Subject: Drive unit for our bench rotary evaporator

Hello,

We make laboratory glassware and bench apparatus. We need a drive unit with a motor lift for a rotary evaporator, for teaching and research labs. It turns a slanted flask in a warm bath under vacuum, while the vapour passes to a fixed condenser. Bath, flask and condenser are ours and are sold separately. We expect to sell 4,000 units a year, in the middle of the market.

The flask has an NS 24/40 socket. Full, it weighs 3 kg, acting about 100 mm beyond the narrow end of the joint. The condenser neck has a flat flange 51.5 mm across and 5 mm thick. With a full receiver the condenser weighs 2.5 kg. The vapour needs a clear way of at least 14 mm. Vapour reaches 60 °C and may be water, ethanol, acetone or dichloromethane. Whatever touches it must resist these and come out by hand for cleaning.

We want 20 to 280 rpm, a dip that can be set and locked from level to at least 30°, and at least 115 mm of lift. Users must be able to repeat an immersion depth. If the power fails, the full flask must leave the bath by itself.

The unit may take 450 x 320 mm of bench and stand 650 mm high when raised. One person carries it, so keep it under 15 kg. The bath can straddle a base 30 mm high and 90 mm deep. With condenser and full receiver fitted, but no flask, the unit must stand on a 10° slope. People lean on such machines: 150 N on the grip must break nothing.

Supply is 230 V through an IEC C14 inlet. We also need two RJ45 bus sockets and a four-pole probe socket.

Assembly is by hand at benches with a small press. Tools bought for this unit should pay back in about two years.

Regards

# The design

## What the glass and the user ask

- **Flask, level:** 30 N acts 100 mm beyond the cone's tip. With the pivot 167 mm behind that tip, the moment is 30 x 0.267 = 8.0 N m.
- **Power off:** the lift must raise its own moving parts, about 57 N by estimate, and 30 + 25 = 55 N of glass: 112 N.
- **Hand on the grip:** 150 N, far in front of the guides.
- **Tipping:** with no flask fitted, condenser and receiver overhang the right side.

The vapour must cross from a turning flask to a fixed condenser, so the drive is hollow and a glass duct runs through it.

## Choosing the layout

| Question | Option | Result |
|---|---|---|
| Rise without power | Motor and screw | Flask stays in the bath unless a battery is added |
| | Counterweight | At least 112 N, or 11.4 kg, on top of a unit of about 12 kg: over 15 kg |
| | **Gas spring up, winch down** | Rises with the motor dead |
| Guarding the lift | Fixed housing, moving head | Needs a slit as long as the stroke, open to drips |
| | **Housing slides over a fixed column** | No slit |
| Turning the hub | Hollow motor on the axis | Must clear the 26 mm duct and its sleeve: a special motor |
| | **Small motor and toothed belt** | Catalogue motor beside the duct |
| Locking the tilt | Clamp at the pivot, 31 mm radius | 8.0 / (0.15 x 0.031) = 1,720 N, more than a hand knob gives |
| | **Clamp at 98 mm radius** | 8.0 / (0.15 x 0.098) = 544 N |

## A lift that falls upward

The gas spring pushes with 183 N raised and 222 N lowered. Raised and fully loaded, 183 - 112 = 71 N is left over. A hand leaning on the grip with 150 N beats that by 79 N, and would plunge the flask into the hot bath if the spring were damped only outward. Its piston is therefore throttled both ways: it holds the rise to 0.1 m/s, and the fall under those 79 N as well.

A stepper winds 1 mm wire rope on a drum of 7.5 mm working radius. The rope runs over a sheave on the carriage and back to the foot, so two falls share the pull. The controller lowers the lift at 45 mm/s at most, where the throttle adds up to 79 x 45 / 100 = 36 N. With that and 20 N of buoyancy, pulling the lift fully down takes (222 - 57 + 20 + 36) / 2 x 7.5 = 829 N mm before friction, of the motor's 1,140. A single fall would need 1,660 N mm and stall.

Two 20 mm bars guide the carriage in long ball bushes. With the lift raised, a sudden 150 N on the grip puts 150 x 197 = 29,600 N mm on them. They tilt by 29,600 x 313 / (206,000 x 15,700) = 0.0029 rad, which is 0.6 mm at the grip. Bars of 12 mm would give 4.3 mm.

A slotted steel strip sets the depth. Freed, it rides on the column's rim; clamped, it ends the descent after 40 to 130 mm. The encoder then lags and the controller stops the motor.

## Carrying and turning the glass

Two 40 x 52 x 7 bearings sit 62.5 mm apart. The flask loads the lower one with 30 x 250.5 / 62.5 = 120 N. The motor gives 0.08 N m at 1,800 rpm. With 16 and 90 teeth the hub gets 0.45 N m at 320 rpm.

The duct's cone narrows from 24 to 20 mm, and a 15.6 mm bore leaves 2.2 mm of glass at the tip. Above the cone, bending stress is 30 x 140 / 801 = 5.2 MPa. At the shoulder in the sleeve's mouth it is 30 x 188 / 1,072 = 5.3 MPa before the notch, where borosilicate is usually allowed 7 MPa. Its strength there isn't shown: the sharp corner needs a radius, and the notch stress must be worked out before release.

An acetal sleeve keeps the glass off the steel hub, drives it by two flats and latches it with four fingers. Turned one way, a clip nut draws the flask on through a wire bail; turned the other, it pushes the flask off. With the flask removed, it jacks the duct out by 6 mm. A sprung pin locks the hub meanwhile.

A PTFE lip, stretched 0.15 mm a side and backed by a garter spring, seals on the turning duct. Drips past it meet a dam and leave by a weep hole.

## Holding the dip

The trunnion turns in the housing. An M6 bolt in an arc slot clamps the swivel plate to the wall. At 1.5 N m the knob gives 1.5 / (0.2 x 0.006) = 1,250 N, 2.3 times what the flask needs. The slot's ends stop the head at 0 and 35°.

## Materials and processes at 4,000 a year

| Pieces | Material | Process and what it asks |
|---|---|---|
| Foot, housing, handle, pivot cap, head body and lid | Aluminium A380 | Die casting: thin ribbed walls, draft, stock in the bores; then machining and powder coat |
| Column, carriage | Aluminium 6063-T6 | Extrusion: screw ports and bush bores in the section |
| Guide bars | Hardened shaft steel | Ground stock, sawn; ends turned and tapped |
| Ballast | Mild steel S235 | Sawn bar |
| Bridge, winch bracket; depth stop | S235; S355 | Laser, bent where needed: holes clear of bends |
| Swivel plate, handle plate | Aluminium 5052-H32 | Laser |
| Hub, flange, lock pin | Stainless 303 | Turning; hub journals ground |
| Trunnion, drum, flange nut | Aluminium 6061-T6 | Turning |
| Sheave; seal | Acetal; PTFE | Turning |
| Duct sleeve, hub pulley | Acetal | Moulding: even walls |
| Rear cover, port blanks | PC-ABS V0 | Moulding |
| Clamp knobs; speed knob; rope keeper; clip nut | PA6-GF30; ABS; PA6; PP | Moulding |
| Duct | Borosilicate 3.3 | Glass lathe, annealing, grinding |
| Bail; lock spring | Stainless 301; 304 | Wire bending; coiling |
| Display pane, labels | PET | Die cutting |
| Control board | FR4 | Etching, reflow |

Both motors, gas spring, bearings, bushes, belt, 60 W supply, display, switches, sockets and fasteners are bought.

## Building it from the foot up

1. Pin the gas spring to the foot. Fit the winch, bars, ballast and rope end, then the column.
2. Slide on the carriage and pin the gas spring to it. Draw the bridge, with its bump stop, down against the spring by its two screws. Add the sheave with the rope in its groove.
3. Fit out the housing and screw it to the carriage from behind.
4. Put the tilt bolt through its slot from behind. Build the head, screw on swivel plate and trunnion, push the trunnion through the housing and add the clamp knob.
5. Wire up, then close the rear cover and pivot cap.
6. Insert duct, clip nut, seal and flange nut.

## Does it answer the brief?

Two needs beyond this table are missed: a guard for a hand under the lift, and a positive lock for the duct. The model below has neither, and each of them holds up its release.

| Target | Verdict |
|---|---|
| Bench 450 x 320, height 650 mm | Met: 407 x 280, 576 mm, grip included |
| Base 30 high, 90 deep under the bath | Met: side leg 25 x 73 mm |
| Under 15 kg | About 12 kg estimated; to be weighed |
| Lift 115 mm | Travel met: 130 mm; the winch's pull to the bottom, against friction, to be tested |
| Rise without power | 71 N in hand before friction; to be tested |
| Repeatable depth | Range met: 40 to 130 mm; grip of the stop's clamp to be tested |
| 20 to 280 rpm | Top speed met: 320 rpm; steadiness at 20 rpm to be tested |
| Dip from level to 30°, locked | Range met: 0 to 35°; grip of the clamp to be tested |
| Vapour way 14 mm | Met: 15.6 mm at the narrowest |
| NS 24/40 and 51.5 mm neck | Met: 24 mm cone at 1:10, 40 long; 52 mm mouth |
| Vacuum | Leak rate to be tested |
| Solvents, cleaning | Met: glass and PTFE touch the vapour, and both come out by hand |
| 10° slope | About 10.4° estimated, a thin margin; to be tested. The buyer must tell us the centre of mass of condenser and full receiver; if the unit tips, the foot must grow to the right, where the bench limit leaves 43 mm |
| 150 N on the grip | To be tested |
| 230 V, C14, bus and probe sockets | Met: 230 V supply, C14 inlet, two RJ45 jacks, one four-pole socket |
| Hand assembly | Screws, snaps, glue and press fits; to be tried, above all the gas spring's pins |
| Tool payback, price | Not costed; tool quotes must be set against the savings on two years' 8,000 units before tools are ordered |

Trade-offs, of which I accept the first and the last as they are; the two between them are the missed needs:

- The rope only pulls down. A hand leaning on the grip can therefore push the lift down against the gas spring. With full glass, 150 N there still dips the flask, though the throttled piston should hold it to 0.1 m/s; to be tested with a sample spring.
- The housing comes within 11 mm of the foot. With full glass the motor can close that gap with 2 x 1,140 / 7.5 - 222 + 57 + 55 = 194 N before friction. I estimate 140 N on a trapped hand after it; this must be measured. A pressure-sensitive edge under housing, rear cover and handle must cut the winch's current, so that the spring lifts them with 222 - 112 = 110 N before friction. To be worked out: an edge that fits into the gap and onto a rim only about 3.5 mm wide to the right of the column, how far it must give before the winch lets go, and a circuit that also cuts the current when the edge's wire breaks.
- The sleeve's fingers soften with heat. At 60 °C they hold an estimated 22 N, against 30 x sin 35° = 17 N from the flask and about 1 N from duct and nut. That is too thin for a full flask: a positive lock between duct and hub must carry it, at the cost of one more movement at cleaning. To be worked out: where it grips the glass, since a groove near the lower bearing would lie where the flask bends the duct most, and how a hand opens it before the clip nut jacks the duct out.
- The duct drains fully only from a dip of 10°. Nearer level, some condensate stays in it.

design.py (build123d, millimetres) builds the pieces and their assembly, and ends with product, the parts list, where each made piece names the folder of its shop programs. Its other words: bodies: what moves as one, the first standing still; joins: how the copies of a body hold; joints: a tree, each at 0 in the pose drawn; stops: copies that meet at the end of a range; couples: gears, screws, belts and cables; followers: pushed along until they touch; springs: their two ends; cables: drawn only; order: each copy with the way it comes from, and how far; show: about six seconds of the product at work; pushed: stays until it is moved on; bends: pressed aside as the other moves; limbs: a latch, tab or flap that bends as part of its piece; carries: the load of its use; yearly: how many are made in a year; spec: the ratings, loads, sizes and flows of such a product. Part 1 of 4:

FILE: design.py
"""Rotary evaporator drive unit with motor lift, raised. Its back is at y = 0, its front toward +y."""
from functools import cache
from math import asin, cos, degrees, hypot, pi, radians, sin, sqrt, tan

from build123d import *


WALL = 3
PITCH = {2.5: 0.45, 3: 0.5, 4: 0.7, 5: 0.8, 6: 1, 8: 1.25}  # ISO metric coarse
DOWEL_PLAY = 0.03  # dowels are tight in one piece and slip into the other
UP, DOWN, FRONT, BACK, RIGHT, LEFT = (0, 0, 1), (0, 0, -1), (0, 1, 0), (0, -1, 0), (1, 0, 0), (-1, 0, 0)

# Foot
FOOT_BOTTOM, FOOT_TOP, FOOT_WALL = 3, 25, 3.5
FOOT_UNDER = FOOT_TOP - FOOT_WALL
FOOT_PLAN = [(-85, -12), (164, -12), (164, 46), (77, 228), (-243, 228), (-243, 155), (-85, 155)]
FOOT_FACET = [(95, 190, FOOT_TOP), (40, 228, FOOT_TOP), (77, 228, 12)]
RIBS_Y, RIB_BOTTOM = (28, 72, 115, 157, 190), 6
RIBS_X = [*[(x, 228) for x in (-190, -140, -83, -50, 47)], (2, RIBS_Y[1]), (95, RIBS_Y[3])]  # x, and the y where it ends
PADS, PAD_HEIGHT = [(-67, 8), (150, 41), (72, 203), (-224, 174), (-224, 210)], 10
BALLAST, BALLAST_SIZE = (-27, 26), (60, 20, 150)  # 1.4 kg against the overhang of condenser and receiver
BALLAST_SCREWS = [(BALLAST[0] + dx, BALLAST[1] - 5) for dx in (-13, 13)]

# Column
COLUMN_TOP, COLUMN_WALL = 186, 2.5
COLUMN_LEFT, COLUMN_RIGHT, COLUMN_BACK, COLUMN_FRONT = -71, 78, 5.5, 104
COLUMN_PLAN = [(COLUMN_LEFT, COLUMN_BACK), (COLUMN_RIGHT, COLUMN_BACK), (COLUMN_RIGHT, 84), (56, COLUMN_FRONT), (-42, COLUMN_FRONT), (COLUMN_LEFT, 78)]
COLUMN_PORTS, COLUMN_GAP = [(-36, 10.5), (67, 10.5), (-36, 99), (26, 99)], 2.5

# Guides, carriage and winch
STROKE = 130
BAR_D, BAR_Y, BAR_BOTTOM, BAR_TOP, SOCKET_TOP = 20, 54, 26, 412, 55
BARS = [(-50, BAR_Y), (2, BAR_Y)]
BUSH_D, BUSH_L, CLIP_SPAN, CLIP_T = 32, 80, 61, 1.5  # LM20LUU
CARRIAGE_BOTTOM, CARRIAGE_L, CARRIAGE_BACK, CARRIAGE_FRONT = 339.5, 57.5, 94, 101
CARRIAGE_TOP, CARRIAGE_MID = CARRIAGE_BOTTOM + CARRIAGE_L, CARRIAGE_BOTTOM + CARRIAGE_L / 2
CARRIAGE_SCREWS = [(x, CARRIAGE_MID + dz) for x in (-24, 27) for dz in (-20, 20)]
CARRIAGE_DOWELS = [(-24, CARRIAGE_MID), (13, CARRIAGE_MID + 20)]
STRUT, STRUT_TUBE, STRUT_END, STRUT_BOSS = (0, 86), 180, 16, 22
STRUT_LOW, STRUT_HIGH = 37.5, 389  # the gas spring's two pins; 13.5 of its 150 are pushed in at the top, 6.5 are left at the bottom
LIMIT, LIMIT_PITCH, LIMIT_HINGE, LIMIT_LEVER = (-51, CARRIAGE_TOP - 3), 9.5, (-8.6, 7.6, 3.2), 44  # the switch that ends the rise; its long lever takes up the bump stop's squeeze
LIMIT_FREE, LIMIT_TRIPPED, LIMIT_STOP = 12.5, 3.8, 2  # slopes of its lever
LIMIT_SCREWS = [(LIMIT[0] + i * LIMIT_PITCH / 2, LIMIT[1]) for i in (-1, 1)]
TRIP, TRIP_TIP = (LIMIT[0] + LIMIT_HINGE[0] + LIMIT_LEVER - 1, CARRIAGE_BACK - LIMIT_HINGE[2]), LIMIT[1] + LIMIT_HINGE[1] + LIMIT_LEVER * sin(radians(LIMIT_TRIPPED)) + 0.15
BRIDGE_T = 6
WINCH_X, WINCH_Z, WINCH_Y, STEPPER_PITCH = 46, 64, 75, 47.14  # NEMA 23
BRACKET_T, BRACKET_W, BRACKET_H, BRACKET_BASE = 5, 57, 110, 38
BRACKET_SCREWS = [(WINCH_X + dx, WINCH_Y - 21) for dx in (-14, 14)]
KEEPER_SCREWS, KEEPER_T = [(-7, 25), (7, 25)], 2
STEPPER_SCREWS = [(i * STEPPER_PITCH / 2, k * STEPPER_PITCH / 2) for i in (-1, 1) for k in (-1, 1)]
FOOT_EARTH, FOOT_CLAMP = (WINCH_X - 16, WINCH_Y, 104), (WINCH_X, WINCH_Y, FOOT_TOP + BRACKET_H - 8)
ROPE_Y, DRUM_R, SHEAVE_R = 89, 7.5, 12  # to the middle of the 1 mm rope
SHEAVE_X, GUARD_R, GUARD_ANGLE = WINCH_X - DRUM_R - SHEAVE_R, 16, 120
GUARD = (SHEAVE_X + GUARD_R * cos(radians(GUARD_ANGLE)), CARRIAGE_MID + GUARD_R * sin(radians(GUARD_ANGLE)))  # a pin keeps slack rope in the groove
ROPE_ANCHOR, ROPE_END = (16, ROPE_Y), (8, 33, 48)  # heights of the adjuster's tip, its thread's end and its sleeve's end
LIFT_RATIO = pi * DRUM_R / 360  # mm a degree, on two falls; the stepper's 1.14 N m presses the lift down with 140 N, glass included

# Housing and rear cover
WIDTH, BOTTOM, TOP, SEAM, FACE = 170, 166, 576, 24, 116
INSIDE = FACE - WALL
BEVEL_BACK, BEVEL_X, CONSOLE = 86, -48, 474
BLOCK_LEFT, BLOCK_RIGHT, BLOCK_BOTTOM, BLOCK_TOP, BLOCK_ROOT, BLOCK_FACE = 3, 71, 170, 264, 284, 138
PIVOT_X, PIVOT_Z, PAD_FACE = 65, 420, 118
DISC_D, DISC_T, BULGE_D, CAP_D = 160, 5, 86, 74
SEAT_FRONT, SEAT_BACK, SEAT_L = 62, 59, 20  # the trunnion's two seats
COVER_SCREWS = [(-77.5, 567.5), (77.5, 567.5), (-77.5, 176)]
COVER_SEAT, SPACER_LENGTHS = 5, (100, 100, 75)
SPACER_FEET = [(x, COVER_SEAT + length, z) for (x, z), length in zip(COVER_SCREWS, SPACER_LENGTHS)]
COVER_TABS = [(-1, 250), (-1, 400), (-1, 550), (1, 340), (1, 490)]  # side and height of the ribs that locate the cover
RECESS_W, RECESS_H, RECESS_DEPTH = 86, 13, 20
INLET, SOCKET, BLANKS, BLANK = (40, 539), (-49, 531), [(-25, 531), (-1.5, 531)], 17
LABEL_DEPTH, PLATE_LABEL, STRIP_LABEL = 0.4, (54, 24), (61, 20)
PLATE_LABELS, STRIP_LABELS = [(40, 496.5), (-36.5, 458.5)], [(-33.5, 419), (-33.5, 383)]
DISPLAY, WINDOW, DISPLAY_DEPTH = (13, 523), (62, 44), 7.6
PANE, PANE_T = (70, 52), 1
GASKET_W, GASKET_T, GASKET_ROOM, GASKET_END = 2, 1.5, 1, 555  # seals the seam over the mains parts
DISPLAY_SCREWS = [(DISPLAY[0] + 34 * i, DISPLAY[1] + 32.5 * k) for i in (-1, 1) for k in (-1, 1)]
SWITCH, DIAL, ROCKER_CUT = (65, 523), (-48, 520), (19.4, 13)
EARTH_Y, EARTH_BOSSES = INSIDE - 10, [(66, 506 - 14 * i) for i in range(4)]  # faced and left bare; one for each wire
COVER_CLAMPS = [(50, 345), (72, 512), (-62, 512)]  # for the lift's loop, the mains wires and the dial's wires
RIB_Y, (RIB_LOW, RIB_HIGH) = CARRIAGE_FRONT + 3, [z for _, z in CARRIAGE_SCREWS[:2]]  # ribs round the carriage's bosses
HOUSING_RIBS = [*[(x, RIB_LOW + 60, 2, 120) for x, _ in CARRIAGE_SCREWS[::2]], (0, RIB_HIGH, WIDTH, 2), (CARRIAGE_SCREWS[-1][0] + 30, RIB_LOW, 60, 2)]
PORT_DEPTH, PORT_T, SOCKET_DEPTH, INLET_FACE = 2.5, 2, 1.2, (31, 36)  # the sockets lie in recesses
JACK_BODY, JACK_L, JACK_FLANGE, JACK_MOUTH = 15, 22, 1, (11.9, 6.9)  # RJ45, IEC 60603-7; behind the blanks
POST_TOP = 12  # the posts of supply and board
SUPPLY, SUPPLY_HOLES = (-25, 472), [(47.6 * i, 22.2 * k) for i in (-1, 1) for k in (-1, 1)]
BOARD, BOARD_SIZE, BOARD_HOLES = (-28, 380), (92, 80), [(42 * i, 36 * k) for i in (-1, 1) for k in (-1, 1)]
COVER_POSTS = [(c[0] + x, c[1] + z) for c, holes in ((SUPPLY, SUPPLY_HOLES), (BOARD, BOARD_HOLES)) for x, z in holes]

# Depth stop and handle
STOP_X, STOP_Z, STOP_TRAVEL = 33, 215, 90  # the lift's drop is set from 40 to 130
STOP_W, STOP_T, SLOT_W, NECK = 24, 3, 6.5, 6
SLOT_OVER = NECK / 2 - sqrt(SLOT_W**2 - NECK**2) / 2  # a slot's round end meets the corners of the bolt's square neck
STOP_SEAT, STOP_HOOK = INSIDE - 0.5, COLUMN_TOP + STROKE
ARM_TOP, ARM_ROOT_T, HANDLE_WALL = 191, 6, 2.5
GRIP, GRIP_SIZE, GRIP_TOP, GRIP_SLOPE = (10, 251), (30, 34), 262, 30
HANDLE_SCREWS, HANDLE_LEAD, LEAD_HOLE = [(15, 183), (56, 183)], (38, 179), 7
HANDLE_POSTS, HANDLE_PLATE_T = [(47, 156), (9, 222)], 1.5

# Swivel, in u (along the duct, toward the condenser) and w (up)
TILT, TILT_RANGE, PLATE_T = 20, (-20, 15), 8  # the duct dips by 0 to 35 degrees
CLAMP_R, CLAMP_ANGLE = 98, 32
CLAMP = (-CLAMP_R * sin(radians(CLAMP_ANGLE)), -CLAMP_R * cos(radians(CLAMP_ANGLE)))
PLATE_PLAN = [(-84, 43, 3), (-84, -58, 3), (-62, -102, 5), (-32, -102, 5), (-10, -56, 10), (36, -22, 24), (36, 43, 36)]
TRUNNION_L, TRUNNION_BORE, TRUNNION_PCD = PAD_FACE - SEAM + 0.6, 35, 48
TRUNNION_SCREWS = [(TRUNNION_PCD / 2 * cos(radians(a)), TRUNNION_PCD / 2 * sin(radians(a))) for a in range(45, 360, 90)]
CAP_SCREWS = [(0, TRUNNION_PCD / 2), (0, -TRUNNION_PCD / 2)]
HEAD_SCREWS, HEAD_LEAD, HEAD_EARTH = [(u, w) for u in (-32, -72) for w in (30, -41)], -28, (4, -6)

# Head: z along the duct toward the condenser, x down, y to the front
DUCT_Y = 200
HEAD_BACK = PAD_FACE + PLATE_T - DUCT_Y
HEAD_PLAN = [(-45, HEAD_BACK), (60, HEAD_BACK), (38, 45), (-45, 45)]
LID_TOP, HEAD_SEAM, HEAD_FLOOR, HEAD_BACK_WALL = -12, -20, -86, 5
LID_SCREWS = [(-40, HEAD_BACK + 5), (54, HEAD_BACK + 5), (33.8, 40), (-40, 40)]
LID_DOWELS, LID_DOWEL = [(-41, 22), (45, -15)], (3, 8)  # keep the two bearing seats in line
BEARING_BORE, BEARING_D, BEARING_B = 40, 52, 7  # 6808
LOWER_BEARING, END_FLOAT = HEAD_FLOOR + 3.5, 0.3  # the float keeps body and lid from nipping the bearings
BARREL_D, COLLAR_D, COLLAR_FACE, FLANGE_END, FLANGE_THREAD = 63, 80, -16, 12, (58, 1.5)
FLANGE_SCREWS = [(36.5 * cos(radians(a)), 36.5 * sin(radians(a))) for a in range(0, 360, 90)]
HUB_D, HUB_FLATS, PULLEY_Z, PULLEY_W = 44, 41, -30.5, 8
SMALL_TEETH, LARGE_TEETH, BELT_TEETH, BELT_CENTRES, BELT_ANGLE = 16, 90, 110, 51.5, -58  # 2 mm pitch
BELT_Z, MOTOR_FACE, MOTOR_PCD = PULLEY_Z + PULLEY_W / 2, -40, 34
MOTOR = (BELT_CENTRES * cos(radians(BELT_ANGLE)), BELT_CENTRES * sin(radians(BELT_ANGLE)))
MOTOR_SCREWS = [(MOTOR[0] + MOTOR_PCD / 2 * cos(radians(BELT_ANGLE + a)), MOTOR[1] + MOTOR_PCD / 2 * sin(radians(BELT_ANGLE + a))) for a in (-90, 0, 90)]
LOCK_ANGLE, LOCK_Z, LOCK_TRAVEL, LOCK_TIP, LOCK_GUIDE, LOCK_BUTTON = 10.5, -68, 4, 23, (28.5, 31.5), 41.5
DUCT_D, DUCT_TIP, DUCT_END, DUCT_THREAD = 26, -167, 16, (32, 3)
CONE_D, CONE_L = 24, 40  # ground joint NS 24/40, 1 in 10
DUCT_FLATS, SLEEVE_FACE, SLEEVE_PIN_Z, FINGER_W, FINGER_ROOT = 27, -90, -50, 10.5, -22
CLIP_NOSE, CLIP_SHOULDER, CLIP_END, EJECT = -126, -123, -95.5, 6  # once it meets the sleeve, the nut jacks the duct out by EJECT
BAIL_Z, BAIL_D, BAIL_PIN, BAIL_HALF, BAIL_LEG, BAIL_LOOP, BAIL_BEND = -112, 1.6, 17.2, 23, 22.3, 16, 2.4  # takes rims of 1 to 6.5
SEAL_SEAT, SEAL_FACE, GARTER_Z = 3.5, 9, 16.7  # the flange's last 3 centre a condenser's neck, 51.5 across and 5 thick

# Turned sections, as (radius, z)
DRUM = [(4, 0), (10.5, 0), (11, 0.5), (11, 7), (DRUM_R - 0.5, 7), (DRUM_R - 0.5, 15.5), (11, 15.5), (11, 17), (4, 17)]
SHEAVE = [(3.05, 0), (13.5, 0), (13.5, 3.9), (SHEAVE_R - 0.5, 3.9), (SHEAVE_R - 0.5, 5.9), (13.5, 5.9), (13.5, 9.8), (3.05, 9.8)]
TRUNNION = [(TRUNNION_BORE / 2, 0), (SEAT_FRONT / 2 - 0.04, 0), (SEAT_FRONT / 2 - 0.04, SEAT_L - 2), (SEAT_BACK / 2 - 0.04, SEAT_L - 0.5),
            (SEAT_BACK / 2 - 0.04, TRUNNION_L - 0.5), (SEAT_BACK / 2 - 0.54, TRUNNION_L), (TRUNNION_BORE / 2, TRUNNION_L)]
JOURNAL = BEARING_BORE / 2 + 0.004  # k5
HUB_OUT = [(JOURNAL - 0.5, -88), (JOURNAL, -87.5), (JOURNAL, LOWER_BEARING + BEARING_B), (HUB_D / 2, LOWER_BEARING + BEARING_B),
           (HUB_D / 2, HEAD_SEAM), (JOURNAL, HEAD_SEAM), (JOURNAL, -12.5), (JOURNAL - 0.5, -12)]
HUB_IN = [(17, -88), (17, -76.5), (15.9, -75.4), (15.9, -26.6), (15.25, -26), (15.25, -12)]
SLEEVE_OUT = [(19.5, SLEEVE_FACE), (19.5, -88), (17.02, -88), (16.9, -77), (15.8, -75.9), (15.23, FINGER_ROOT), (14.7, FINGER_ROOT), (14.55, -8.1)]
SLEEVE_IN = [(14.92, SLEEVE_FACE), (14.8, -79.3), (13.7, -78.2), (13.12, FINGER_ROOT), (13, -11), (12.5, -9), (12.5, -8.5), (13, -8.1)]  # barbs of 14 degrees in, 51 out
FLANGE_OUT = [(COLLAR_D / 2, HEAD_SEAM), (COLLAR_D / 2, COLLAR_FACE), (BARREL_D / 2 - 0.02, COLLAR_FACE), (BARREL_D / 2 - 0.02, -6), (27.8, -6), (27.8, -3),
              (FLANGE_THREAD[0] / 2, -3), (FLANGE_THREAD[0] / 2, 7), (27.9, 8), (27.9, FLANGE_END)]
FLANGE_IN = [(BEARING_D / 2, HEAD_SEAM), (BEARING_D / 2, HEAD_SEAM + BEARING_B), (24.2, HEAD_SEAM + BEARING_B), (24.2, -11), (17, -11), (17, -9.8), (21, -9.8),
             (21, SEAL_SEAT), (26, SEAL_SEAT), (26, FLANGE_END - 1), (26.5, FLANGE_END)]  # a dam keeps drips from the bearing
NUT_OUT = [(34.5, -1), (35, -0.5), (35, 21), (34, 22)]
NUT_IN = [(FLANGE_THREAD[0] / 2, -1), (FLANGE_THREAD[0] / 2, 7.7), (29.3, 7.7), (29.3, 10.7), (28.2, 10.7), (28.2, 12.2), (31, 12.2), (31, 15.75), (26.3, 20.45),
          (26.3, 22)]  # behind a lip the garter spring has room to open; the cone shuts it
LIP_R, LIP_GROOVE = DUCT_D / 2 - 0.15, (26.9, -3, 2)  # as turned; the duct stretches it
SEAL_OUT = [(13.9, -3.5), (13.9, -1), (14.3, SEAL_SEAT), (25.9, SEAL_SEAT), (25.9, SEAL_FACE), (22.6, SEAL_FACE), (22.2, SEAL_FACE + 0.4)]  # the condenser seats on a bead
SEAL_IN = [(LIP_R, -3.5), (LIP_R, -1.5), (13.5, SEAL_SEAT), (13.5, SEAL_FACE), (21.4, SEAL_FACE), (21.8, SEAL_FACE + 0.4)]
SEAL_GROOVE = (48.6, 4.9, 2.65)  # diameter, z, width
LOCK_PIN = [(0, LOCK_TIP), (1.65, LOCK_TIP), (1.95, LOCK_TIP + 0.3), (1.95, LOCK_GUIDE[0] - 0.7), (1.6, LOCK_GUIDE[0] - 0.7), (1.6, LOCK_GUIDE[0]),
            (1.95, LOCK_GUIDE[0]), (1.95, LOCK_BUTTON), (3.95, LOCK_BUTTON), (3.95, 49.5), (3.2, 50.5), (0, 50.5)]
CONE = [((CONE_D - CONE_L / 10) / 2, DUCT_TIP), (CONE_D / 2, DUCT_TIP + CONE_L)]
DUCT_NECK = [(12.5, -125), (12.5, -112.5), (DUCT_THREAD[0] / 2, -109), (DUCT_THREAD[0] / 2, -92)]
SHANK = [(14.7, -90.7), (14.7, -79.2), (DUCT_D / 2, -77.5), (DUCT_D / 2, -11.5), (12.4, -9.4), (12.4, -8.2), (DUCT_D / 2, -7.7), (DUCT_D / 2, DUCT_END - 3),
         (12.3, DUCT_END)]  # a collar that stops in the sleeve, and a groove for its barbs
DUCT_IN = [(7.8, DUCT_TIP), (9.6, DUCT_TIP + CONE_L), (10, -112.5), (11.3, -105), (11.3, -92), (10.2, -80), (10.2, DUCT_END)]  # drains from a dip of 10 degrees


def facing(y):
    """The upright plane at y, with x to the right and z up; its normal points to the back."""
    return Plane.XZ.offset(-y)


def aimed(at, way, x=None):
    return Plane(at, x_dir=x, z_dir=way).location


def rod(start, end, d, draft=0):
    """A round from start, where it is d across, that widens toward end by draft degrees."""
    way = Vector(end) - Vector(start)
    if not draft:
        return Solid.make_cylinder(d / 2, way.length, Plane(start, z_dir=way))
    return Solid.make_cone(d / 2, d / 2 + way.length * tan(radians(draft)), way.length, Plane(start, z_dir=way))


def post(place, y0, y1, d, draft=0):
    return rod((place[0], y0, place[1]), (place[0], y1, place[1]), d, draft)


def frustum(*rows):
    """A block along y through two rows (y, left, right, bottom, top, corner radius)."""
    with BuildPart() as block:
        for y, x0, x1, z0, z1, r in rows:
            with BuildSketch(facing(y)), Locations(((x0 + x1) / 2, (z0 + z1) / 2)):
                RectangleRounded(x1 - x0, z1 - z0, r) if r else Rectangle(x1 - x0, z1 - z0)
        loft(ruled=True)
    return block.part


def outline(points, radius, inset=0):
    """A polygon, set in by inset, with rounded corners."""
    with BuildSketch() as sketch:
        Polygon(*points, align=None)
        if inset:
            offset(amount=-inset, kind=Kind.INTERSECTION)
        fillet(sketch.vertices(), radius)
    return sketch.sketch


def turned(section):
    with BuildPart() as part:
        with BuildSketch(Plane.XZ):
            Polygon(*section, align=None)
        revolve(axis=Axis.Z)
    return part.part


def tube(bore, d, length, z=0):
    return turned([(bore / 2, z), (d / 2, z), (d / 2, z + length), (bore / 2, z + length)])


def hole(at, along, d, depth, **more):
    return dict(at=at, along=along, d=d, depth=depth, **more)


def tapped(at, along, m, length):
    return hole(at, along, round((m - PITCH[m]) * 20) / 20, length + 2 * PITCH[m], tap=m, tap_depth=length)


def drill(holes):
    """Takes drilled, countersunk and tapped holes out of the part that is being built."""
    tools = []
    for h in holes:
        r, depth = h.get("ream", h["d"]) / 2, h["depth"]
        mouth = [(r, 0)]
        if "tap" in h:
            mouth = [(h["tap"] / 2, 0), (h["tap"] / 2, h["tap_depth"]), (r, h["tap_depth"])]
        if "countersink" in h:
            mouth = [(h["countersink"] / 2, 0), (r, h["countersink"] / 2 - r)]
        tools.append(aimed(h["at"], h["along"]) * turned([(0, 0), *mouth, (r, depth), (0, depth + 0.6 * r)]))
    add(tools, mode=Mode.SUBTRACT)


# ---------------------------------------------------------------- Stand

FOOT_HOLES = [*[hole((*p, FOOT_UNDER), UP, 9, 6) for p in BARS], *[hole((*p, FOOT_UNDER), UP, 5.5, 5) for p in COLUMN_PORTS + BRACKET_SCREWS + BALLAST_SCREWS],
              hole((STRUT[0] - 12, STRUT[1], STRUT_LOW), RIGHT, 6, 25), hole((*ROPE_ANCHOR, FOOT_UNDER), UP, 4.5, 5), *[tapped((*p, PAD_HEIGHT), UP, 4, 10.5) for p in PADS]]


@cache
def foot_body(inset):
    a, b, c = map(Vector, FOOT_FACET)
    with BuildPart() as body:
        with BuildSketch(Plane.XY.offset(FOOT_BOTTOM)):
            add(outline(FOOT_PLAN, 3, inset))
        extrude(amount=FOOT_TOP - FOOT_BOTTOM - inset, taper=2.5 if inset else 1.5)
        fillet(body.edges().group_by(Axis.Z)[-1], 1.5)
        split(bisect_by=Plane(a, z_dir=(c - a).cross(b - a)).offset(-inset), keep=Keep.BOTTOM)
    return body.part


@cache
def foot_casting():
    with BuildPart() as ribs:
        for z, bars in ((RIB_BOTTOM, [(x, end / 2 - 6, 2.5, end + 12) for x, end in RIBS_X] + [(-40, y, 440, 2.5) for y in RIBS_Y]),
                        (PAD_HEIGHT, [(*p, *size) for p in PADS for size in ((15, 2.5), (2.5, 15))])):
            for x, y, w, h in bars:
                with BuildSketch(Plane.XY.offset(z)), Locations((x, y)):
                    Rectangle(w, h)
                extrude(amount=FOOT_TOP - z, taper=-2.5)
        add([rod((*p, PAD_HEIGHT), (*p, FOOT_TOP), 8, 2.5) for p in PADS])
        add([rod((*p, RIB_BOTTOM), (*p, FOOT_TOP), 26, 2.5) for p in BARS])
        add([rod((*p, RIB_BOTTOM), (*p, FOOT_TOP), 21, -2.5) for p in BARS], mode=Mode.SUBTRACT)
        add([rod((*p, PAD_HEIGHT), (*p, FOOT_UNDER - 3), 2.9, -2) for p in PADS], mode=Mode.SUBTRACT)
    with BuildPart() as foot:
        add(foot_body(0))
        add(foot_body(FOOT_WALL).cut(ribs.part), mode=Mode.SUBTRACT)
        add([rod((*p, SOCKET_TOP), (*p, FOOT_TOP - 1), 27, 1.5) for p in BARS])
        add([rod((*p, SOCKET_TOP), (*p, BAR_BOTTOM + 0.5), BAR_D - 0.6, -1.8) for p in BARS], mode=Mode.SUBTRACT)
        add([rod((*p, FOOT_UNDER), (*p, SOCKET_TOP), 8.2) for p in BARS], mode=Mode.SUBTRACT)
        add(rod((*STRUT, STRUT_LOW + 8), (*STRUT, FOOT_TOP - 1), STRUT_BOSS - 0.5, 1.5))  # socket for the gas spring's eye
        add(rod((*STRUT, STRUT_LOW + 8), (*STRUT, FOOT_TOP), 15.5, -2), mode=Mode.SUBTRACT)
    return foot.part


def make_foot():
    with BuildPart() as foot:
        add(foot_casting())
        add([rod((*p, SOCKET_TOP), (*p, BAR_BOTTOM), BAR_D) for p in BARS], mode=Mode.SUBTRACT)
        drill(FOOT_HOLES)
    return foot.part


BALLAST_HOLES = [tapped((x - BALLAST[0], y - BALLAST[1], 0), UP, 5, 14) for x, y in BALLAST_SCREWS]


def make_ballast():
    with BuildPart() as ballast:
        Box(*BALLAST_SIZE, align=(Align.CENTER, Align.CENTER, Align.MIN))
        drill(BALLAST_HOLES)
    return ballast.part


COLUMN_HOLES = [tapped((*p, 0), UP, 5, 15) for p in COLUMN_PORTS]


def column_section():
    with BuildSketch() as section:
        add(outline(COLUMN_PLAN, 4))
        add(outline(COLUMN_PLAN, 1.5, COLUMN_WALL), mode=Mode.SUBTRACT)
        with Locations(*COLUMN_PORTS):
            Circle(4.7)
            Circle(COLUMN_HOLES[0]["d"] / 2, mode=Mode.SUBTRACT)
    return section.face()


def make_column():
    with BuildPart() as column:
        extrude(column_section(), amount=COLUMN_TOP - FOOT_TOP, dir=UP)
        drill(COLUMN_HOLES)
    return column.part


BAR_L, BAR_THREAD = BAR_TOP - BAR_BOTTOM, 21
BAR_HOLES = [tapped((0, 0, 0), UP, 8, BAR_THREAD), tapped((0, 0, BAR_L), DOWN, 8, BAR_THREAD)]


def make_guide_bar():
    with BuildPart() as bar:
        Cylinder(BAR_D / 2, BAR_L, align=(Align.CENTER, Align.CENTER, Align.MIN))
        chamfer(bar.edges().filter_by(GeomType.CIRCLE), 1)
        drill(BAR_HOLES)
    return bar.part


BRIDGE_HOLES = [tapped((*p, BRIDGE_T), DOWN, m, BRIDGE_T + 2) for p, m in ((STRUT, 6), (TRIP, 4))]


def bridge_blank():
    (x0, y), (x1, _) = BARS
    with BuildSketch() as blank:
        add(outline([(x0 - 12, y - 12), (x1 + 12, y - 12), (x1 + 12, STRUT[1] + 11), (x0 - 2, STRUT[1] + 11), (x0 - 12, y + 8)], 6))
        with Locations(*BARS):
            Circle(4.2, mode=Mode.SUBTRACT)
    return blank.face()


def make_bridge():
    with BuildPart() as bridge:
        extrude(bridge_blank(), amount=BRIDGE_T, dir=UP)
        drill(BRIDGE_HOLES)
    return bridge.part


def on_carriage(place):
    return place[0], CARRIAGE_FRONT, place[1] - CARRIAGE_BOTTOM


CARRIAGE_HOLES = [*[hole(on_carriage(p), BACK, 5.5, 8) for p in CARRIAGE_SCREWS], *[hole(on_carriage(p), BACK, 4.8, 8, ream=5) for p in CARRIAGE_DOWELS],
                  *[hole(on_carriage(p), BACK, 2.2, 7.5) for p in LIMIT_SCREWS], hole(on_carriage(GUARD), BACK, 4, 8), tapped(on_carriage((SHEAVE_X, CARRIAGE_MID)), BACK, 5, 9),
                  hole((STRUT[0] + STRUT_BOSS / 2, STRUT[1], STRUT_HIGH - CARRIAGE_BOTTOM), LEFT, 6, STRUT_BOSS + 1)]


def carriage_section():
    (x0, y), (x1, _) = BARS
    with BuildSketch() as section:
        with Locations(*BARS):
            Circle(BUSH_D / 2 + 4)
        Polygon((x0 + 2, y), (x0 + 9, y), (-32, CARRIAGE_BACK), (x1 - 3.5, CARRIAGE_BACK), (x1 - 3.5, y), (x1 + 3.5, y), (x1 + 3.5, CARRIAGE_BACK),
                (33.5, CARRIAGE_BACK), (33.5, CARRIAGE_FRONT), (LIMIT[0] - 8, CARRIAGE_FRONT), (LIMIT[0] - 8, CARRIAGE_BACK), (-39, CARRIAGE_BACK), align=None)
        with Locations(STRUT):
            Circle(STRUT_BOSS / 2)
        fillet([v for v in section.vertices() if len([e for e in section.edges() if v in e.vertices()]) == 2], 0.8)
        with Locations(*BARS):
            Circle(BUSH_D / 2 - 0.4, mode=Mode.SUBTRACT)
        with Locations(STRUT):
            Circle(8.25, mode=Mode.SUBTRACT)
    return section.face()


def make_carriage():
    with BuildPart() as carriage:
        extrude(carriage_section(), amount=CARRIAGE_L, dir=UP)
        with Locations(*BARS):
            Hole(BUSH_D / 2)
        drill(CARRIAGE_HOLES)
    return carriage.part


def bent_strip(path, t, width):
    """A strip along x, bent at an inside radius of t along the middle line path, given as (y, z)."""
    with BuildPart() as strip:
        with BuildSketch(Plane.YZ):
            with BuildLine():
                FilletPolyline(*path, radius=1.5 * t)
            trace(line_width=t)
        extrude(amount=width / 2, both=True)
    return strip.part


BRACKET_PATH = [(BRACKET_T - BRACKET_BASE, BRACKET_T / 2), (BRACKET_T / 2, BRACKET_T / 2), (BRACKET_T / 2, BRACKET_H)]
BRACKET_BORE, BRACKET_AXIS = 38.3, WINCH_Z - FOOT_TOP
BRACKET_HOLES = [*[tapped((x - WINCH_X, y - WINCH_Y, 0), UP, 5, 7) for x, y in BRACKET_SCREWS], *[tapped((x, BRACKET_T, BRACKET_AXIS + z), BACK, 4, 7) for x, z in STEPPER_SCREWS],
                 *[tapped((x - WINCH_X, BRACKET_T, z - FOOT_TOP), BACK, 4, 7) for x, _, z in (FOOT_EARTH, FOOT_CLAMP)],
                 *[tapped((x, BRACKET_T, BRACKET_AXIS + z), BACK, 3, 7) for x, z in KEEPER_SCREWS]]


def make_winch_bracket():
    with BuildPart() as bracket:
        add(bent_strip(BRACKET_PATH, BRACKET_T, BRACKET_W))
        add(post((0, BRACKET_AXIS), 0, BRACKET_T, BRACKET_BORE), mode=Mode.SUBTRACT)
        drill(BRACKET_HOLES)
    return bracket.part


DRUM_SCREW, DRUM_NOTCH, DRUM_NOTCH_W = 3.5, 8.5, 1.5
DRUM_HOLES = [tapped((0, 11, DRUM_SCREW), BACK, 4, 8.5)]


def make_drum():
    with BuildPart() as drum:
        add(turned(DRUM))
        with BuildSketch(Plane.XY.offset(DRUM[-1][1])):  # the rope's end drops into a notch
            SlotCenterPoint((DRUM_NOTCH + 2, 0), (DRUM_NOTCH, 0), DRUM_NOTCH_W)
        extrude(amount=-2, mode=Mode.SUBTRACT)
        drill(DRUM_HOLES)
    return drum.part


KEEPER_R, KEEPER_L = DRUM[2][0] + 0.5, 16


def make_rope_keeper():  # half a rope's width off the drum's flanges, it keeps slack turns between them
    with BuildPart() as keeper:
        with BuildSketch():
            with Locations((0, 17)):
                RectangleRounded(22, 24, 4)
            with Locations(*KEEPER_SCREWS):
                Circle(1.7, mode=Mode.SUBTRACT)
        extrude(amount=KEEPER_T)
        add(rod((0, 0, KEEPER_L), (0, 0, 0), 2 * KEEPER_R + 3.2, 0.6))
        add(rod((0, 0, KEEPER_L), (0, 0, 0), 2 * KEEPER_R, 0.6), mode=Mode.SUBTRACT)
        with BuildSketch(Plane.XY.offset(KEEPER_T)), Locations((DRUM_R, KEEPER_R)):
            Rectangle(3, KEEPER_R)
        extrude(amount=KEEPER_L, taper=-1, mode=Mode.SUBTRACT)
    return keeper.part


def make_sheave():
    return turned(SHEAVE)


# ---------------------------------------------------------------- Housing

def tilt_slot(width, over):
    """An arc below the pivot that the clamp bolt sweeps, over mm longer at each end."""
    start = 270 + TILT - CLAMP_ANGLE + TILT_RANGE[0] - degrees(over / CLAMP_R)
    with BuildSketch() as slot:
        with BuildLine(mode=Mode.PRIVATE) as arc:
            CenterArc((PIVOT_X, PIVOT_Z), CLAMP_R, start, TILT_RANGE[1] - TILT_RANGE[0] + 2 * degrees(over / CLAMP_R))
        SlotArc(arc.edge(), width)
    return slot.sketch


@cache
def housing_body(inset):
    i, lean = inset, (FACE - SEAM) * tan(radians(1))
    x, r = WIDTH / 2 - i, max(4.5 - i, 2)
    slope = (BEVEL_X + WIDTH / 2) / (FACE - BEVEL_BACK)
    shift = i * hypot(1, slope)
    with BuildPart() as body:
        add(frustum((SEAM, -x, x, BOTTOM + i, TOP - i, r), (FACE - i, lean - x, x - lean, BOTTOM + i + lean, TOP - i - lean, r)))
        fillet(body.edges().group_by(Axis.Y)[-1], max(3 - i, 1))
        add(frustum((BEVEL_BACK - 10, -WIDTH, -WIDTH / 2 - 10 * slope + shift, 0, CONSOLE + i - 1, 0), (FACE + 10, -WIDTH, BEVEL_X + 10 * slope + shift, 0, CONSOLE + i + 1, 0)), mode=Mode.SUBTRACT)
        with BuildPart() as block:
            add(frustum((INSIDE - 1, BLOCK_LEFT - 1 + i, BLOCK_RIGHT + 1 - i, BLOCK_BOTTOM - 1 + i, BLOCK_ROOT + 3 - 1.4 * i, r),
                        (BLOCK_FACE - i, BLOCK_LEFT + i, BLOCK_RIGHT - i, BLOCK_BOTTOM + i, BLOCK_TOP - 0.4 * i, r)))
            fillet(block.edges().group_by(Axis.Y)[-1], 1)
    return body.part


HOUSING_HOLES = [*[tapped(p, FRONT, 4, 7.2) for p in SPACER_FEET], *[tapped((x, CARRIAGE_FRONT, z), FRONT, 5, 10.5) for x, z in CARRIAGE_SCREWS],
                 *[tapped((x, INSIDE - DISPLAY_DEPTH, z), FRONT, 2.5, 6) for x, z in DISPLAY_SCREWS], *[tapped((x, EARTH_Y, z), FRONT, 4, 8) for x, z in EARTH_BOSSES],
                 *[hole((x, CARRIAGE_FRONT, z), FRONT, 4.8, 9, ream=5 + DOWEL_PLAY) for x, z in CARRIAGE_DOWELS]]
PIVOT = (PIVOT_X, PIVOT_Z)


def pivot_core():
    return post(PIVOT, PAD_FACE, SEAM + SEAT_L, SEAT_FRONT - 0.6, -0.7) + post(PIVOT, SEAM + SEAT_L, SEAM, SEAT_BACK - 0.6, -0.7)


def corner_block(x, y, z, reach):
    """The sketch at y of a boss that fills the corner round a cover screw, to reach beyond the screw."""
    with BuildSketch(facing(y)) as block, Locations((x + (10 - reach) * x / abs(x), z + (10 - reach) * (1 if z > PIVOT_Z else -1))):
        RectangleRounded(20, 20, reach - 0.1)
    return block.sketch


def slot_core():
    with BuildPart() as core:
        with BuildSketch(facing(PAD_FACE)):
            add(tilt_slot(SLOT_W + 0.5, SLOT_OVER))
        extrude(amount=PAD_FACE - INSIDE, taper=2.9)
    return core.part


@cache
def housing_casting():
    with BuildPart() as bosses:
        add(post(PIVOT, SEAM, FACE, SEAT_BACK + 6, 1))
        for x, y, z in SPACER_FEET:
            extrude(corner_block(x, y, z, 4), amount=-20, taper=-3)
            add(post((x, z), y, y + 7, 2.9, -2), mode=Mode.SUBTRACT)
        for x, z, w, h in HOUSING_RIBS:
            with BuildSketch(facing(RIB_Y)), Locations((x, z)):
                Rectangle(w, h)
            extrude(amount=RIB_Y - FACE, taper=-3)
        add([post(p, CARRIAGE_FRONT, FACE, 10, 3) for p in CARRIAGE_SCREWS + CARRIAGE_DOWELS])
        add([post(p, CARRIAGE_FRONT, INSIDE - 2, 3.7, -2) for p in CARRIAGE_SCREWS], mode=Mode.SUBTRACT)
        add([post(p, CARRIAGE_FRONT, INSIDE - 3, 4.2, -2) for p in CARRIAGE_DOWELS], mode=Mode.SUBTRACT)
        add([post(p, INSIDE - DISPLAY_DEPTH, FACE, 5.5, 3) for p in DISPLAY_SCREWS])
        add([post(p, EARTH_Y, FACE, 8.5, 3) for p in EARTH_BOSSES])
        add(post((STOP_X, STOP_Z), STOP_SEAT, BLOCK_FACE, 14, 1.5))  # the depth stop is clamped on this boss, between two ribs
        add(post((STOP_X, STOP_Z), STOP_SEAT, BLOCK_FACE - WALL, 9.2, -1.5), mode=Mode.SUBTRACT)
        with BuildSketch(facing(STOP_SEAT - STOP_T)), Locations((STOP_X, STOP_Z + 26)), GridLocations(STOP_W + 3.2, 1, 2, 1):
            Rectangle(2, 30)
        extrude(amount=STOP_SEAT - STOP_T - BLOCK_FACE, taper=-2)
    with BuildPart() as housing:
        with BuildSketch(facing(SEAM)), Locations(PIVOT):
            Circle(DISC_D / 2)
        extrude(amount=-DISC_T, taper=3)
        fillet(housing.edges().group_by(Axis.Y)[-1], 2)
        add(housing_body(0))
        add(post(PIVOT, SEAM, PAD_FACE, SEAT_BACK + 11.6, -0.7))
        with BuildSketch(facing(PAD_FACE)):
            add(tilt_slot(17, 0))
        extrude(amount=WALL, taper=-5)
        add(housing_body(WALL).cut(bosses.part), mode=Mode.SUBTRACT)
        add([pivot_core(), slot_core()], mode=Mode.SUBTRACT)
        with BuildSketch(Plane.XY.offset(BOTTOM - 1)):  # the opening round the column, with a notch for the depth stop
            left, right, ahead = COLUMN_LEFT - COLUMN_GAP, COLUMN_RIGHT + COLUMN_GAP, COLUMN_FRONT + COLUMN_GAP
            Polygon((left - 1.4, 0), (right + 1.5, 0), (right, 85), (57, ahead), (-43, ahead), (left, 79), align=None)
            with Locations((STOP_X, INSIDE)):
                Trapezoid(STOP_W + 2, 8, 87, align=(Align.CENTER, Align.MAX))
        extrude(amount=8, mode=Mode.SUBTRACT)
        with BuildSketch(facing(FACE)):
            with Locations(DISPLAY):
                RectangleRounded(*WINDOW, 1)
            with Locations(SWITCH):
                RectangleRounded(*ROCKER_CUT[::-1], 0.8)
            with Locations(DIAL):
                Circle(3.65)
            with Locations((DIAL[0] + 7.8, DIAL[1])):
                Circle(1.5)
        extrude(amount=WALL, mode=Mode.SUBTRACT)
        with BuildSketch(facing(FACE)), Locations(DISPLAY):
            RectangleRounded(PANE[0] + 0.6, PANE[1] + 0.6, 1.8)
        extrude(amount=PANE_T, mode=Mode.SUBTRACT)
        with BuildSketch(facing(FACE)), Locations(DIAL), PolarLocations(20.5, 11, -60, 300, endpoint=True):
            SlotOverall(3, 1)  # speed scale
        extrude(amount=0.4, mode=Mode.SUBTRACT)
        with BuildSketch(facing(BLOCK_FACE)):
            with Locations((STOP_X, STOP_Z)):
                Circle(SLOT_W / 2)
            with Locations(*HANDLE_SCREWS):
                Circle(2.75)
            with Locations(HANDLE_LEAD):
                Circle(LEAD_HOLE / 2)
        extrude(amount=WALL, mode=Mode.SUBTRACT)
    return housing.part


def make_housing():
    with BuildPart() as housing:
        add(housing_casting())
        add([post(PIVOT, PAD_FACE, SEAM, SEAT_BACK), post(PIVOT, PAD_FACE, PAD_FACE - SEAT_L, SEAT_FRONT)], mode=Mode.SUBTRACT)
        drill(HOUSING_HOLES)
    return housing.part


@cache
def cover_body(inset):
    with BuildPart() as body:
        with BuildSketch(facing(SEAM)) as rim:
            with Locations((0, (BOTTOM + TOP) / 2)):
                RectangleRounded(WIDTH - 2 * inset, TOP - BOTTOM - 2 * inset, max(4.5 - inset, 2.5))
            with Locations(PIVOT):
                Circle(BULGE_D / 2 - inset)
            fillet(rim.vertices().filter_by(lambda v: abs(v.Y - PIVOT_Z) < BULGE_D / 2 and v.X < WIDTH / 2 + 1), 3)
        extrude(amount=SEAM - inset, taper=1)
        fillet(body.edges().group_by(Axis.Y)[0], 1 if inset else 2)
        half, floor = RECESS_W / 2 + inset, TOP - RECESS_H - inset
        add(frustum((-1, -half, half, floor, TOP + 10, 2 + inset), (RECESS_DEPTH + inset, 0.5 - half, half - 0.5, floor + 0.5, TOP + 10, 2 + inset)), mode=Mode.SUBTRACT)
        if not inset:  # the recess's rim
            fillet([e for e in body.edges().filter_by_position(Axis.Y, -0.01, 0.01).filter_by_position(Axis.Z, floor - 1, floor + 1) if abs(e.center().X) < 1], 1)
    return body.part


def cover_wells():
    """The recesses for screws and sockets, with bevelled mouths."""
    with BuildPart() as wells:
        for y, taper in ((PORT_DEPTH, 0), (0.4, -45)):
            with BuildSketch(facing(y)):
                with Locations(INLET):
                    RectangleRounded(INLET_FACE[0] + 0.6, INLET_FACE[1] + 0.6, 2.3)
                with Locations(*BLANKS):
                    RectangleRounded(BLANK + 0.8, BLANK + 0.8, 0.8)
            extrude(amount=y + 0.5, taper=taper)
        for p, depth, d in [(SOCKET, SOCKET_DEPTH, 14.2), *[(p, WALL, 8.4) for p in COVER_SCREWS]]:
            add([post(p, depth, -1, d, 2), post(p, 0.5, -0.5, d, 45)])
    return wells.solids()


def gasket_band(width, thickness):
    """It lies in a rebate along the top of the cover's rim."""
    with BuildPart() as band:
        with BuildSketch(facing(SEAM - GASKET_ROOM)):
            with Locations((0, (BOTTOM + TOP) / 2)):
                for inset, radius, mode in ((1, 3.5, Mode.ADD), (1 + width, 2.5, Mode.SUBTRACT)):
                    RectangleRounded(WIDTH - 2 * inset, TOP - BOTTOM - 2 * inset, radius, mode=mode)
            split(bisect_by=Plane.XZ.offset(-GASKET_END), keep=Keep.BOTTOM)
        extrude(amount=thickness, dir=FRONT)
    return band.part

@cache
def make_rear_cover():
    with BuildPart() as bosses:
        for x, z in COVER_SCREWS:
            extrude(corner_block(x, COVER_SEAT, z, 6.2), amount=COVER_SEAT, taper=-1)
        add([*[post(p, POST_TOP, 0, 7.5, 1) for p in COVER_CLAMPS], *[post(p, POST_TOP, 0, 6, 1) for p in COVER_POSTS]])
        add([*[post(p, POST_TOP, WALL, 2.8) for p in COVER_CLAMPS], *[post(p, POST_TOP, WALL, 2.3) for p in COVER_POSTS]], mode=Mode.SUBTRACT)
        with BuildSketch(facing(PORT_DEPTH + PORT_T)):  # floors of the sockets' recesses
            with Locations(INLET):
                RectangleRounded(INLET_FACE[0] + 5, INLET_FACE[1] + 7, 3)
            with Locations(*BLANKS):
                RectangleRounded(BLANK + 4, BLANK + 4, 2)
        extrude(amount=PORT_T)
    with BuildPart() as cover:
        add(cover_body(0))
        add(cover_body(WALL).cut(bosses.part), mode=Mode.SUBTRACT)
        add([*cover_wells(), gasket_band(GASKET_W + 1, GASKET_ROOM), *[post(p, WALL, COVER_SEAT, 4.5) for p in COVER_SCREWS]], mode=Mode.SUBTRACT)
        for side, z in COVER_TABS:
            for end, width in ((SEAM + 3, 3.2), (SEAM, 5.5)):
                with BuildSketch(facing(end)), Locations((side * (WIDTH / 2 - WALL - 3.5 + width / 2), z)):
                    Rectangle(width, 1.3)
                extrude(amount=4 if end > SEAM else SEAM - 2, taper=-0.6)
        with BuildSketch(Plane.XY.offset(BOTTOM - 1)):  # the opening round the column
            left, right = COLUMN_LEFT - COLUMN_GAP, COLUMN_RIGHT + COLUMN_GAP
            Polygon((left, WALL), (right, WALL), (right + 1, SEAM), (left - 1, SEAM), align=None)
        extrude(amount=6, mode=Mode.SUBTRACT)
        with BuildSketch(facing(0)):
            with Locations(PIVOT):
                Circle(CAP_D / 2 + 0.8)
            with Locations(SOCKET):
                Circle(5.6)
        extrude(amount=-WALL, mode=Mode.SUBTRACT)
        with BuildSketch(facing(PORT_DEPTH)):
            with Locations(INLET):
                RectangleRounded(27.5, 32, 1.5)  # IEC 60320 C14 inlet with fuse
            with Locations(*BLANKS):
                Rectangle(JACK_BODY + 0.2, JACK_BODY + 0.2)
        extrude(amount=-PORT_T, mode=Mode.SUBTRACT)
        with BuildSketch(facing(0)):
            for places, (w, h) in ((PLATE_LABELS, PLATE_LABEL), (STRIP_LABELS, STRIP_LABEL)):
                with Locations(*places):
                    RectangleRounded(w + 1, h + 1, 2)
        extrude(amount=-LABEL_DEPTH, mode=Mode.SUBTRACT)
    return cover.part


def make_port_blank():
    with BuildPart() as blank:
        with BuildSketch():
            RectangleRounded(BLANK, BLANK, 0.6)
        extrude(amount=PORT_DEPTH - JACK_FLANGE)
        chamfer(blank.edges().group_by(Axis.Z)[-1], 0.4)
        for grow, taper, mode in ((0.06, 0.5, Mode.ADD), (-2.4, -0.5, Mode.SUBTRACT)):  # a hollow plug that sticks in the jack
            with BuildSketch():
                RectangleRounded(JACK_MOUTH[0] + grow, JACK_MOUTH[1] + grow, 0.6)
            extrude(amount=-6, taper=taper, mode=mode)
    return blank.part


LABEL_T, LABEL_R = 0.2, 1.5


def make_label(size, t=LABEL_T):
    with BuildPart() as label:
        with BuildSketch():
            RectangleRounded(*size, LABEL_R)
        extrude(amount=t)
    return label.part


def make_display_pane():  # hard-coated polyester, bonded all round
    return make_label(PANE, PANE_T)


GRIP_FACE = Plane((*GRIP, GRIP_TOP), x_dir=(1, 0, 0), z_dir=(0, sin(radians(GRIP_SLOPE)), cos(radians(GRIP_SLOPE))))
HANDLE_HOLES = [*[tapped((x, BLOCK_FACE, z), FRONT, 5, ARM_ROOT_T + 2) for x, z in HANDLE_SCREWS], hole((HANDLE_LEAD[0], BLOCK_FACE, HANDLE_LEAD[1]), FRONT, LEAD_HOLE, ARM_ROOT_T + 2),
                *[tapped((*p, BLOCK_BOTTOM + HANDLE_PLATE_T), UP, 4, 10) for p in HANDLE_POSTS]]


@cache
def handle_body(inset):
    (x, y), (w, d) = GRIP, GRIP_SIZE
    root = BLOCK_FACE + (ARM_ROOT_T - 0.8 - inset if inset else -6)
    ends = [Vector(x + w / 2 - 2, y - 6), Vector(x - w / 2 + 1, y - 6)]
    starts = [end + (Vector(side, BLOCK_FACE) - end) * (root - end.Y) / (BLOCK_FACE - end.Y) for side, end in zip((BLOCK_RIGHT - 2.5, BLOCK_LEFT + 0.5), ends)]
    with BuildPart() as grip:
        with BuildSketch(Plane.XY.offset(BLOCK_BOTTOM)), Locations(GRIP):
            RectangleRounded(w - 2 * inset, d - 2 * inset, 5.5 - inset)
        extrude(amount=GRIP_TOP + d - BLOCK_BOTTOM, taper=1)
        split(bisect_by=GRIP_FACE.offset(-inset), keep=Keep.BOTTOM)
        fillet(grip.faces().sort_by(Axis.Z)[-1].edges(), 1)
    with BuildPart() as body:
        with BuildSketch(Plane.XY.offset(BLOCK_BOTTOM)):
            add(outline([*starts[::-1], *ends], 2.5, inset))
        extrude(amount=ARM_TOP - BLOCK_BOTTOM - inset, taper=2.3)
        fillet(body.edges().group_by(Axis.Z)[-1], 1.2)
        split(bisect_by=facing(BLOCK_FACE), keep=Keep.BOTTOM)
        add(grip.part)
    return body.part


def rocker_opening():
    with BuildPart() as opening:
        with BuildSketch(GRIP_FACE):
            RectangleRounded(*ROCKER_CUT, 0.8)
        extrude(amount=-HANDLE_WALL)
    return opening.part


def handle_casting():
    with BuildPart() as handle:
        add(handle_body(0))
        add([handle_body(HANDLE_WALL), rocker_opening()], mode=Mode.SUBTRACT)
        add([rod((*p, BLOCK_BOTTOM + HANDLE_PLATE_T), (*p, ARM_TOP - 1), 8, 1.5) for p in HANDLE_POSTS])
        add([rod((*p, BLOCK_BOTTOM + HANDLE_PLATE_T), (*p, BLOCK_BOTTOM + 12), 3.1, -1.6) for p in HANDLE_POSTS], mode=Mode.SUBTRACT)
    return handle.part


def make_handle():
    with BuildPart() as handle:
        add(handle_casting())
        drill(HANDLE_HOLES)
    return handle.part


def handle_plate_blank():
    with BuildSketch() as blank:
        add(handle_body(HANDLE_WALL).faces().sort_by(Axis.Z)[0].moved(Pos(0, 0, -BLOCK_BOTTOM)))
        offset(amount=-0.3)
        with Locations(*HANDLE_POSTS):
            Circle(2.25, mode=Mode.SUBTRACT)
    return blank.face()


def make_handle_plate():
    return extrude(handle_plate_blank(), amount=HANDLE_PLATE_T, dir=UP)


STOP_Y = STOP_SEAT - STOP_T / 2
STOP_PATH = [(0, -12), (0, STOP_HOOK - STOP_Z + STOP_T / 2), (COLUMN_FRONT - 9 - STOP_Y, STOP_HOOK - STOP_Z + STOP_T / 2)]


def make_depth_stop():  # freed, it rides on the column's rim until it is clamped at the depth wanted
    with BuildPart() as stop:
        add(bent_strip(STOP_PATH, STOP_T, STOP_W))
        with Locations((0, 0, STOP_TRAVEL / 2)):
            Box(SLOT_W, STOP_T, STOP_TRAVEL + NECK, mode=Mode.SUBTRACT)
    return stop.part


def knob_body(d, z0, z1, inset):
    with BuildPart() as body:
        add(rod((0, 0, z0), (0, 0, z1 - inset), d - 2 * inset, -3))
        fillet(body.edges().group_by(Axis.Z)[-1], 0.8 if inset else 2.8)
    return body.part


def knob_shell(d, z0, z1, flutes):
    with BuildPart() as shell:
        add(knob_body(d, z0, z1, 0))
        add(knob_body(d, z0, z1, KNOB_WALL), mode=Mode.SUBTRACT)
        with PolarLocations(0, flutes, 180 / flutes):
            add(rod((d / 2 + 2, 0, z0 - 1), (d / 2 + 2 - (z1 - z0 + 2) * tan(radians(3)), 0, z1 + 1), 5), mode=Mode.SUBTRACT)
    return shell.part


CLAMP_KNOB, SPEED_KNOB, KNOB_WALL = (32, 3, 18), (36, 0, 20), 2.4  # diameter, rim, top


def blend(builder, z, within, radius=0.8):
    """Rounds the root of a boss on the z axis."""
    fillet([e for e in builder.edges().filter_by(GeomType.CIRCLE).filter_by_position(Axis.Z, z - 0.01, z + 0.01) if e.radius < within], radius)


def make_clamp_knob():
    with BuildPart() as knob:
        add(knob_shell(*CLAMP_KNOB, 16))
        add(rod((0, 0, 0), (0, 0, 16), 13, 1))
        blend(knob, CLAMP_KNOB[2] - KNOB_WALL, 8)
        add([rod((0, 0, 0), (0, 0, CLAMP_KNOB[2] - KNOB_WALL), 6), make_knob_insert()], mode=Mode.SUBTRACT)
    return knob.part


def make_knob_insert():  # bought, and moulded in
    with BuildPart() as insert:
        with BuildSketch():
            RegularPolygon(4.25, 6, major_radius=False)
            Circle(3, mode=Mode.SUBTRACT)
        extrude(amount=12)
        add([tube(7.6, 12, 1.5, z) for z in (3, 7.5)], mode=Mode.SUBTRACT)
    return insert.part


def make_speed_knob():
    with BuildPart() as knob:
        add(knob_shell(*SPEED_KNOB, 20))
        add(rod((0, 0, 9), (0, 0, 18), 9, 1))
        blend(knob, SPEED_KNOB[2] - KNOB_WALL, 7)
        with BuildSketch(Plane.XY.offset(9)):  # 6 mm D shaft
            Circle(3.15)
            split(bisect_by=Plane.XZ.offset(-1.55))
            with PolarLocations(3.45, 2, 230, 80, endpoint=True):
                Circle(0.6, mode=Mode.SUBTRACT)  # crush ribs
        extrude(amount=7, taper=0.5, mode=Mode.SUBTRACT)
        with BuildSketch(Plane.XY.offset(SPEED_KNOB[2])), Locations((0, -11)):
            SlotOverall(7, 1.2, rotation=90)  # pointer
        extrude(amount=-0.4, mode=Mode.SUBTRACT)
    return knob.part


# ---------------------------------------------------------------- Swivel

PLATE_HOLES = [*[hole((*p, 0), UP, 4.5, PLATE_T + 1, countersink=9) for p in TRUNNION_SCREWS], *[hole((*p, PLATE_T), DOWN, 4.5, PLATE_T + 1, countersink=9) for p in HEAD_SCREWS],
               hole((*CLAMP, 0), UP, 6.2, PLATE_T + 1), tapped((*HEAD_EARTH, PLATE_T), DOWN, 4, PLATE_T + 2)]


def plate_blank():
    with BuildSketch() as blank:
        Polygon(*[p[:2] for p in PLATE_PLAN], align=None)
        for u, w, r in PLATE_PLAN:
            fillet(blank.vertices().sort_by_distance((u, w, 0))[0], r)
        SlotCenterPoint((HEAD_LEAD + 8, 0), (HEAD_LEAD, 0), 8, mode=Mode.SUBTRACT)  # way for the motor's cable
    return blank.face()


def make_swivel_plate():
    with BuildPart() as plate:
        extrude(plate_blank(), amount=PLATE_T, dir=UP)
        drill(PLATE_HOLES)
    return plate.part


TRUNNION_HOLES = [*[tapped((*p, 0), UP, 4, 10) for p in TRUNNION_SCREWS], *[tapped((*p, TRUNNION_L), DOWN, 4, 10) for p in CAP_SCREWS]]


def make_trunnion():
    with BuildPart() as trunnion:
        add(turned(TRUNNION))
        drill(TRUNNION_HOLES)
    return trunnion.part


CAP_H, CAP_SKIRT, CAP_SEAT = PAD_FACE - TRUNNION_L, 8, 4
CAP_HOLES = [hole((*p, 0), UP, 4.5, CAP_SEAT + 1) for p in CAP_SCREWS]


def cap_body(inset):
    with BuildPart() as body:
        add(rod((0, 0, CAP_H - CAP_SKIRT), (0, 0, CAP_H - inset), CAP_D + 0.6 - 2 * inset, -3.5 if inset else -2))
        fillet(body.edges().group_by(Axis.Z)[-1], 0.8)
    return body.part
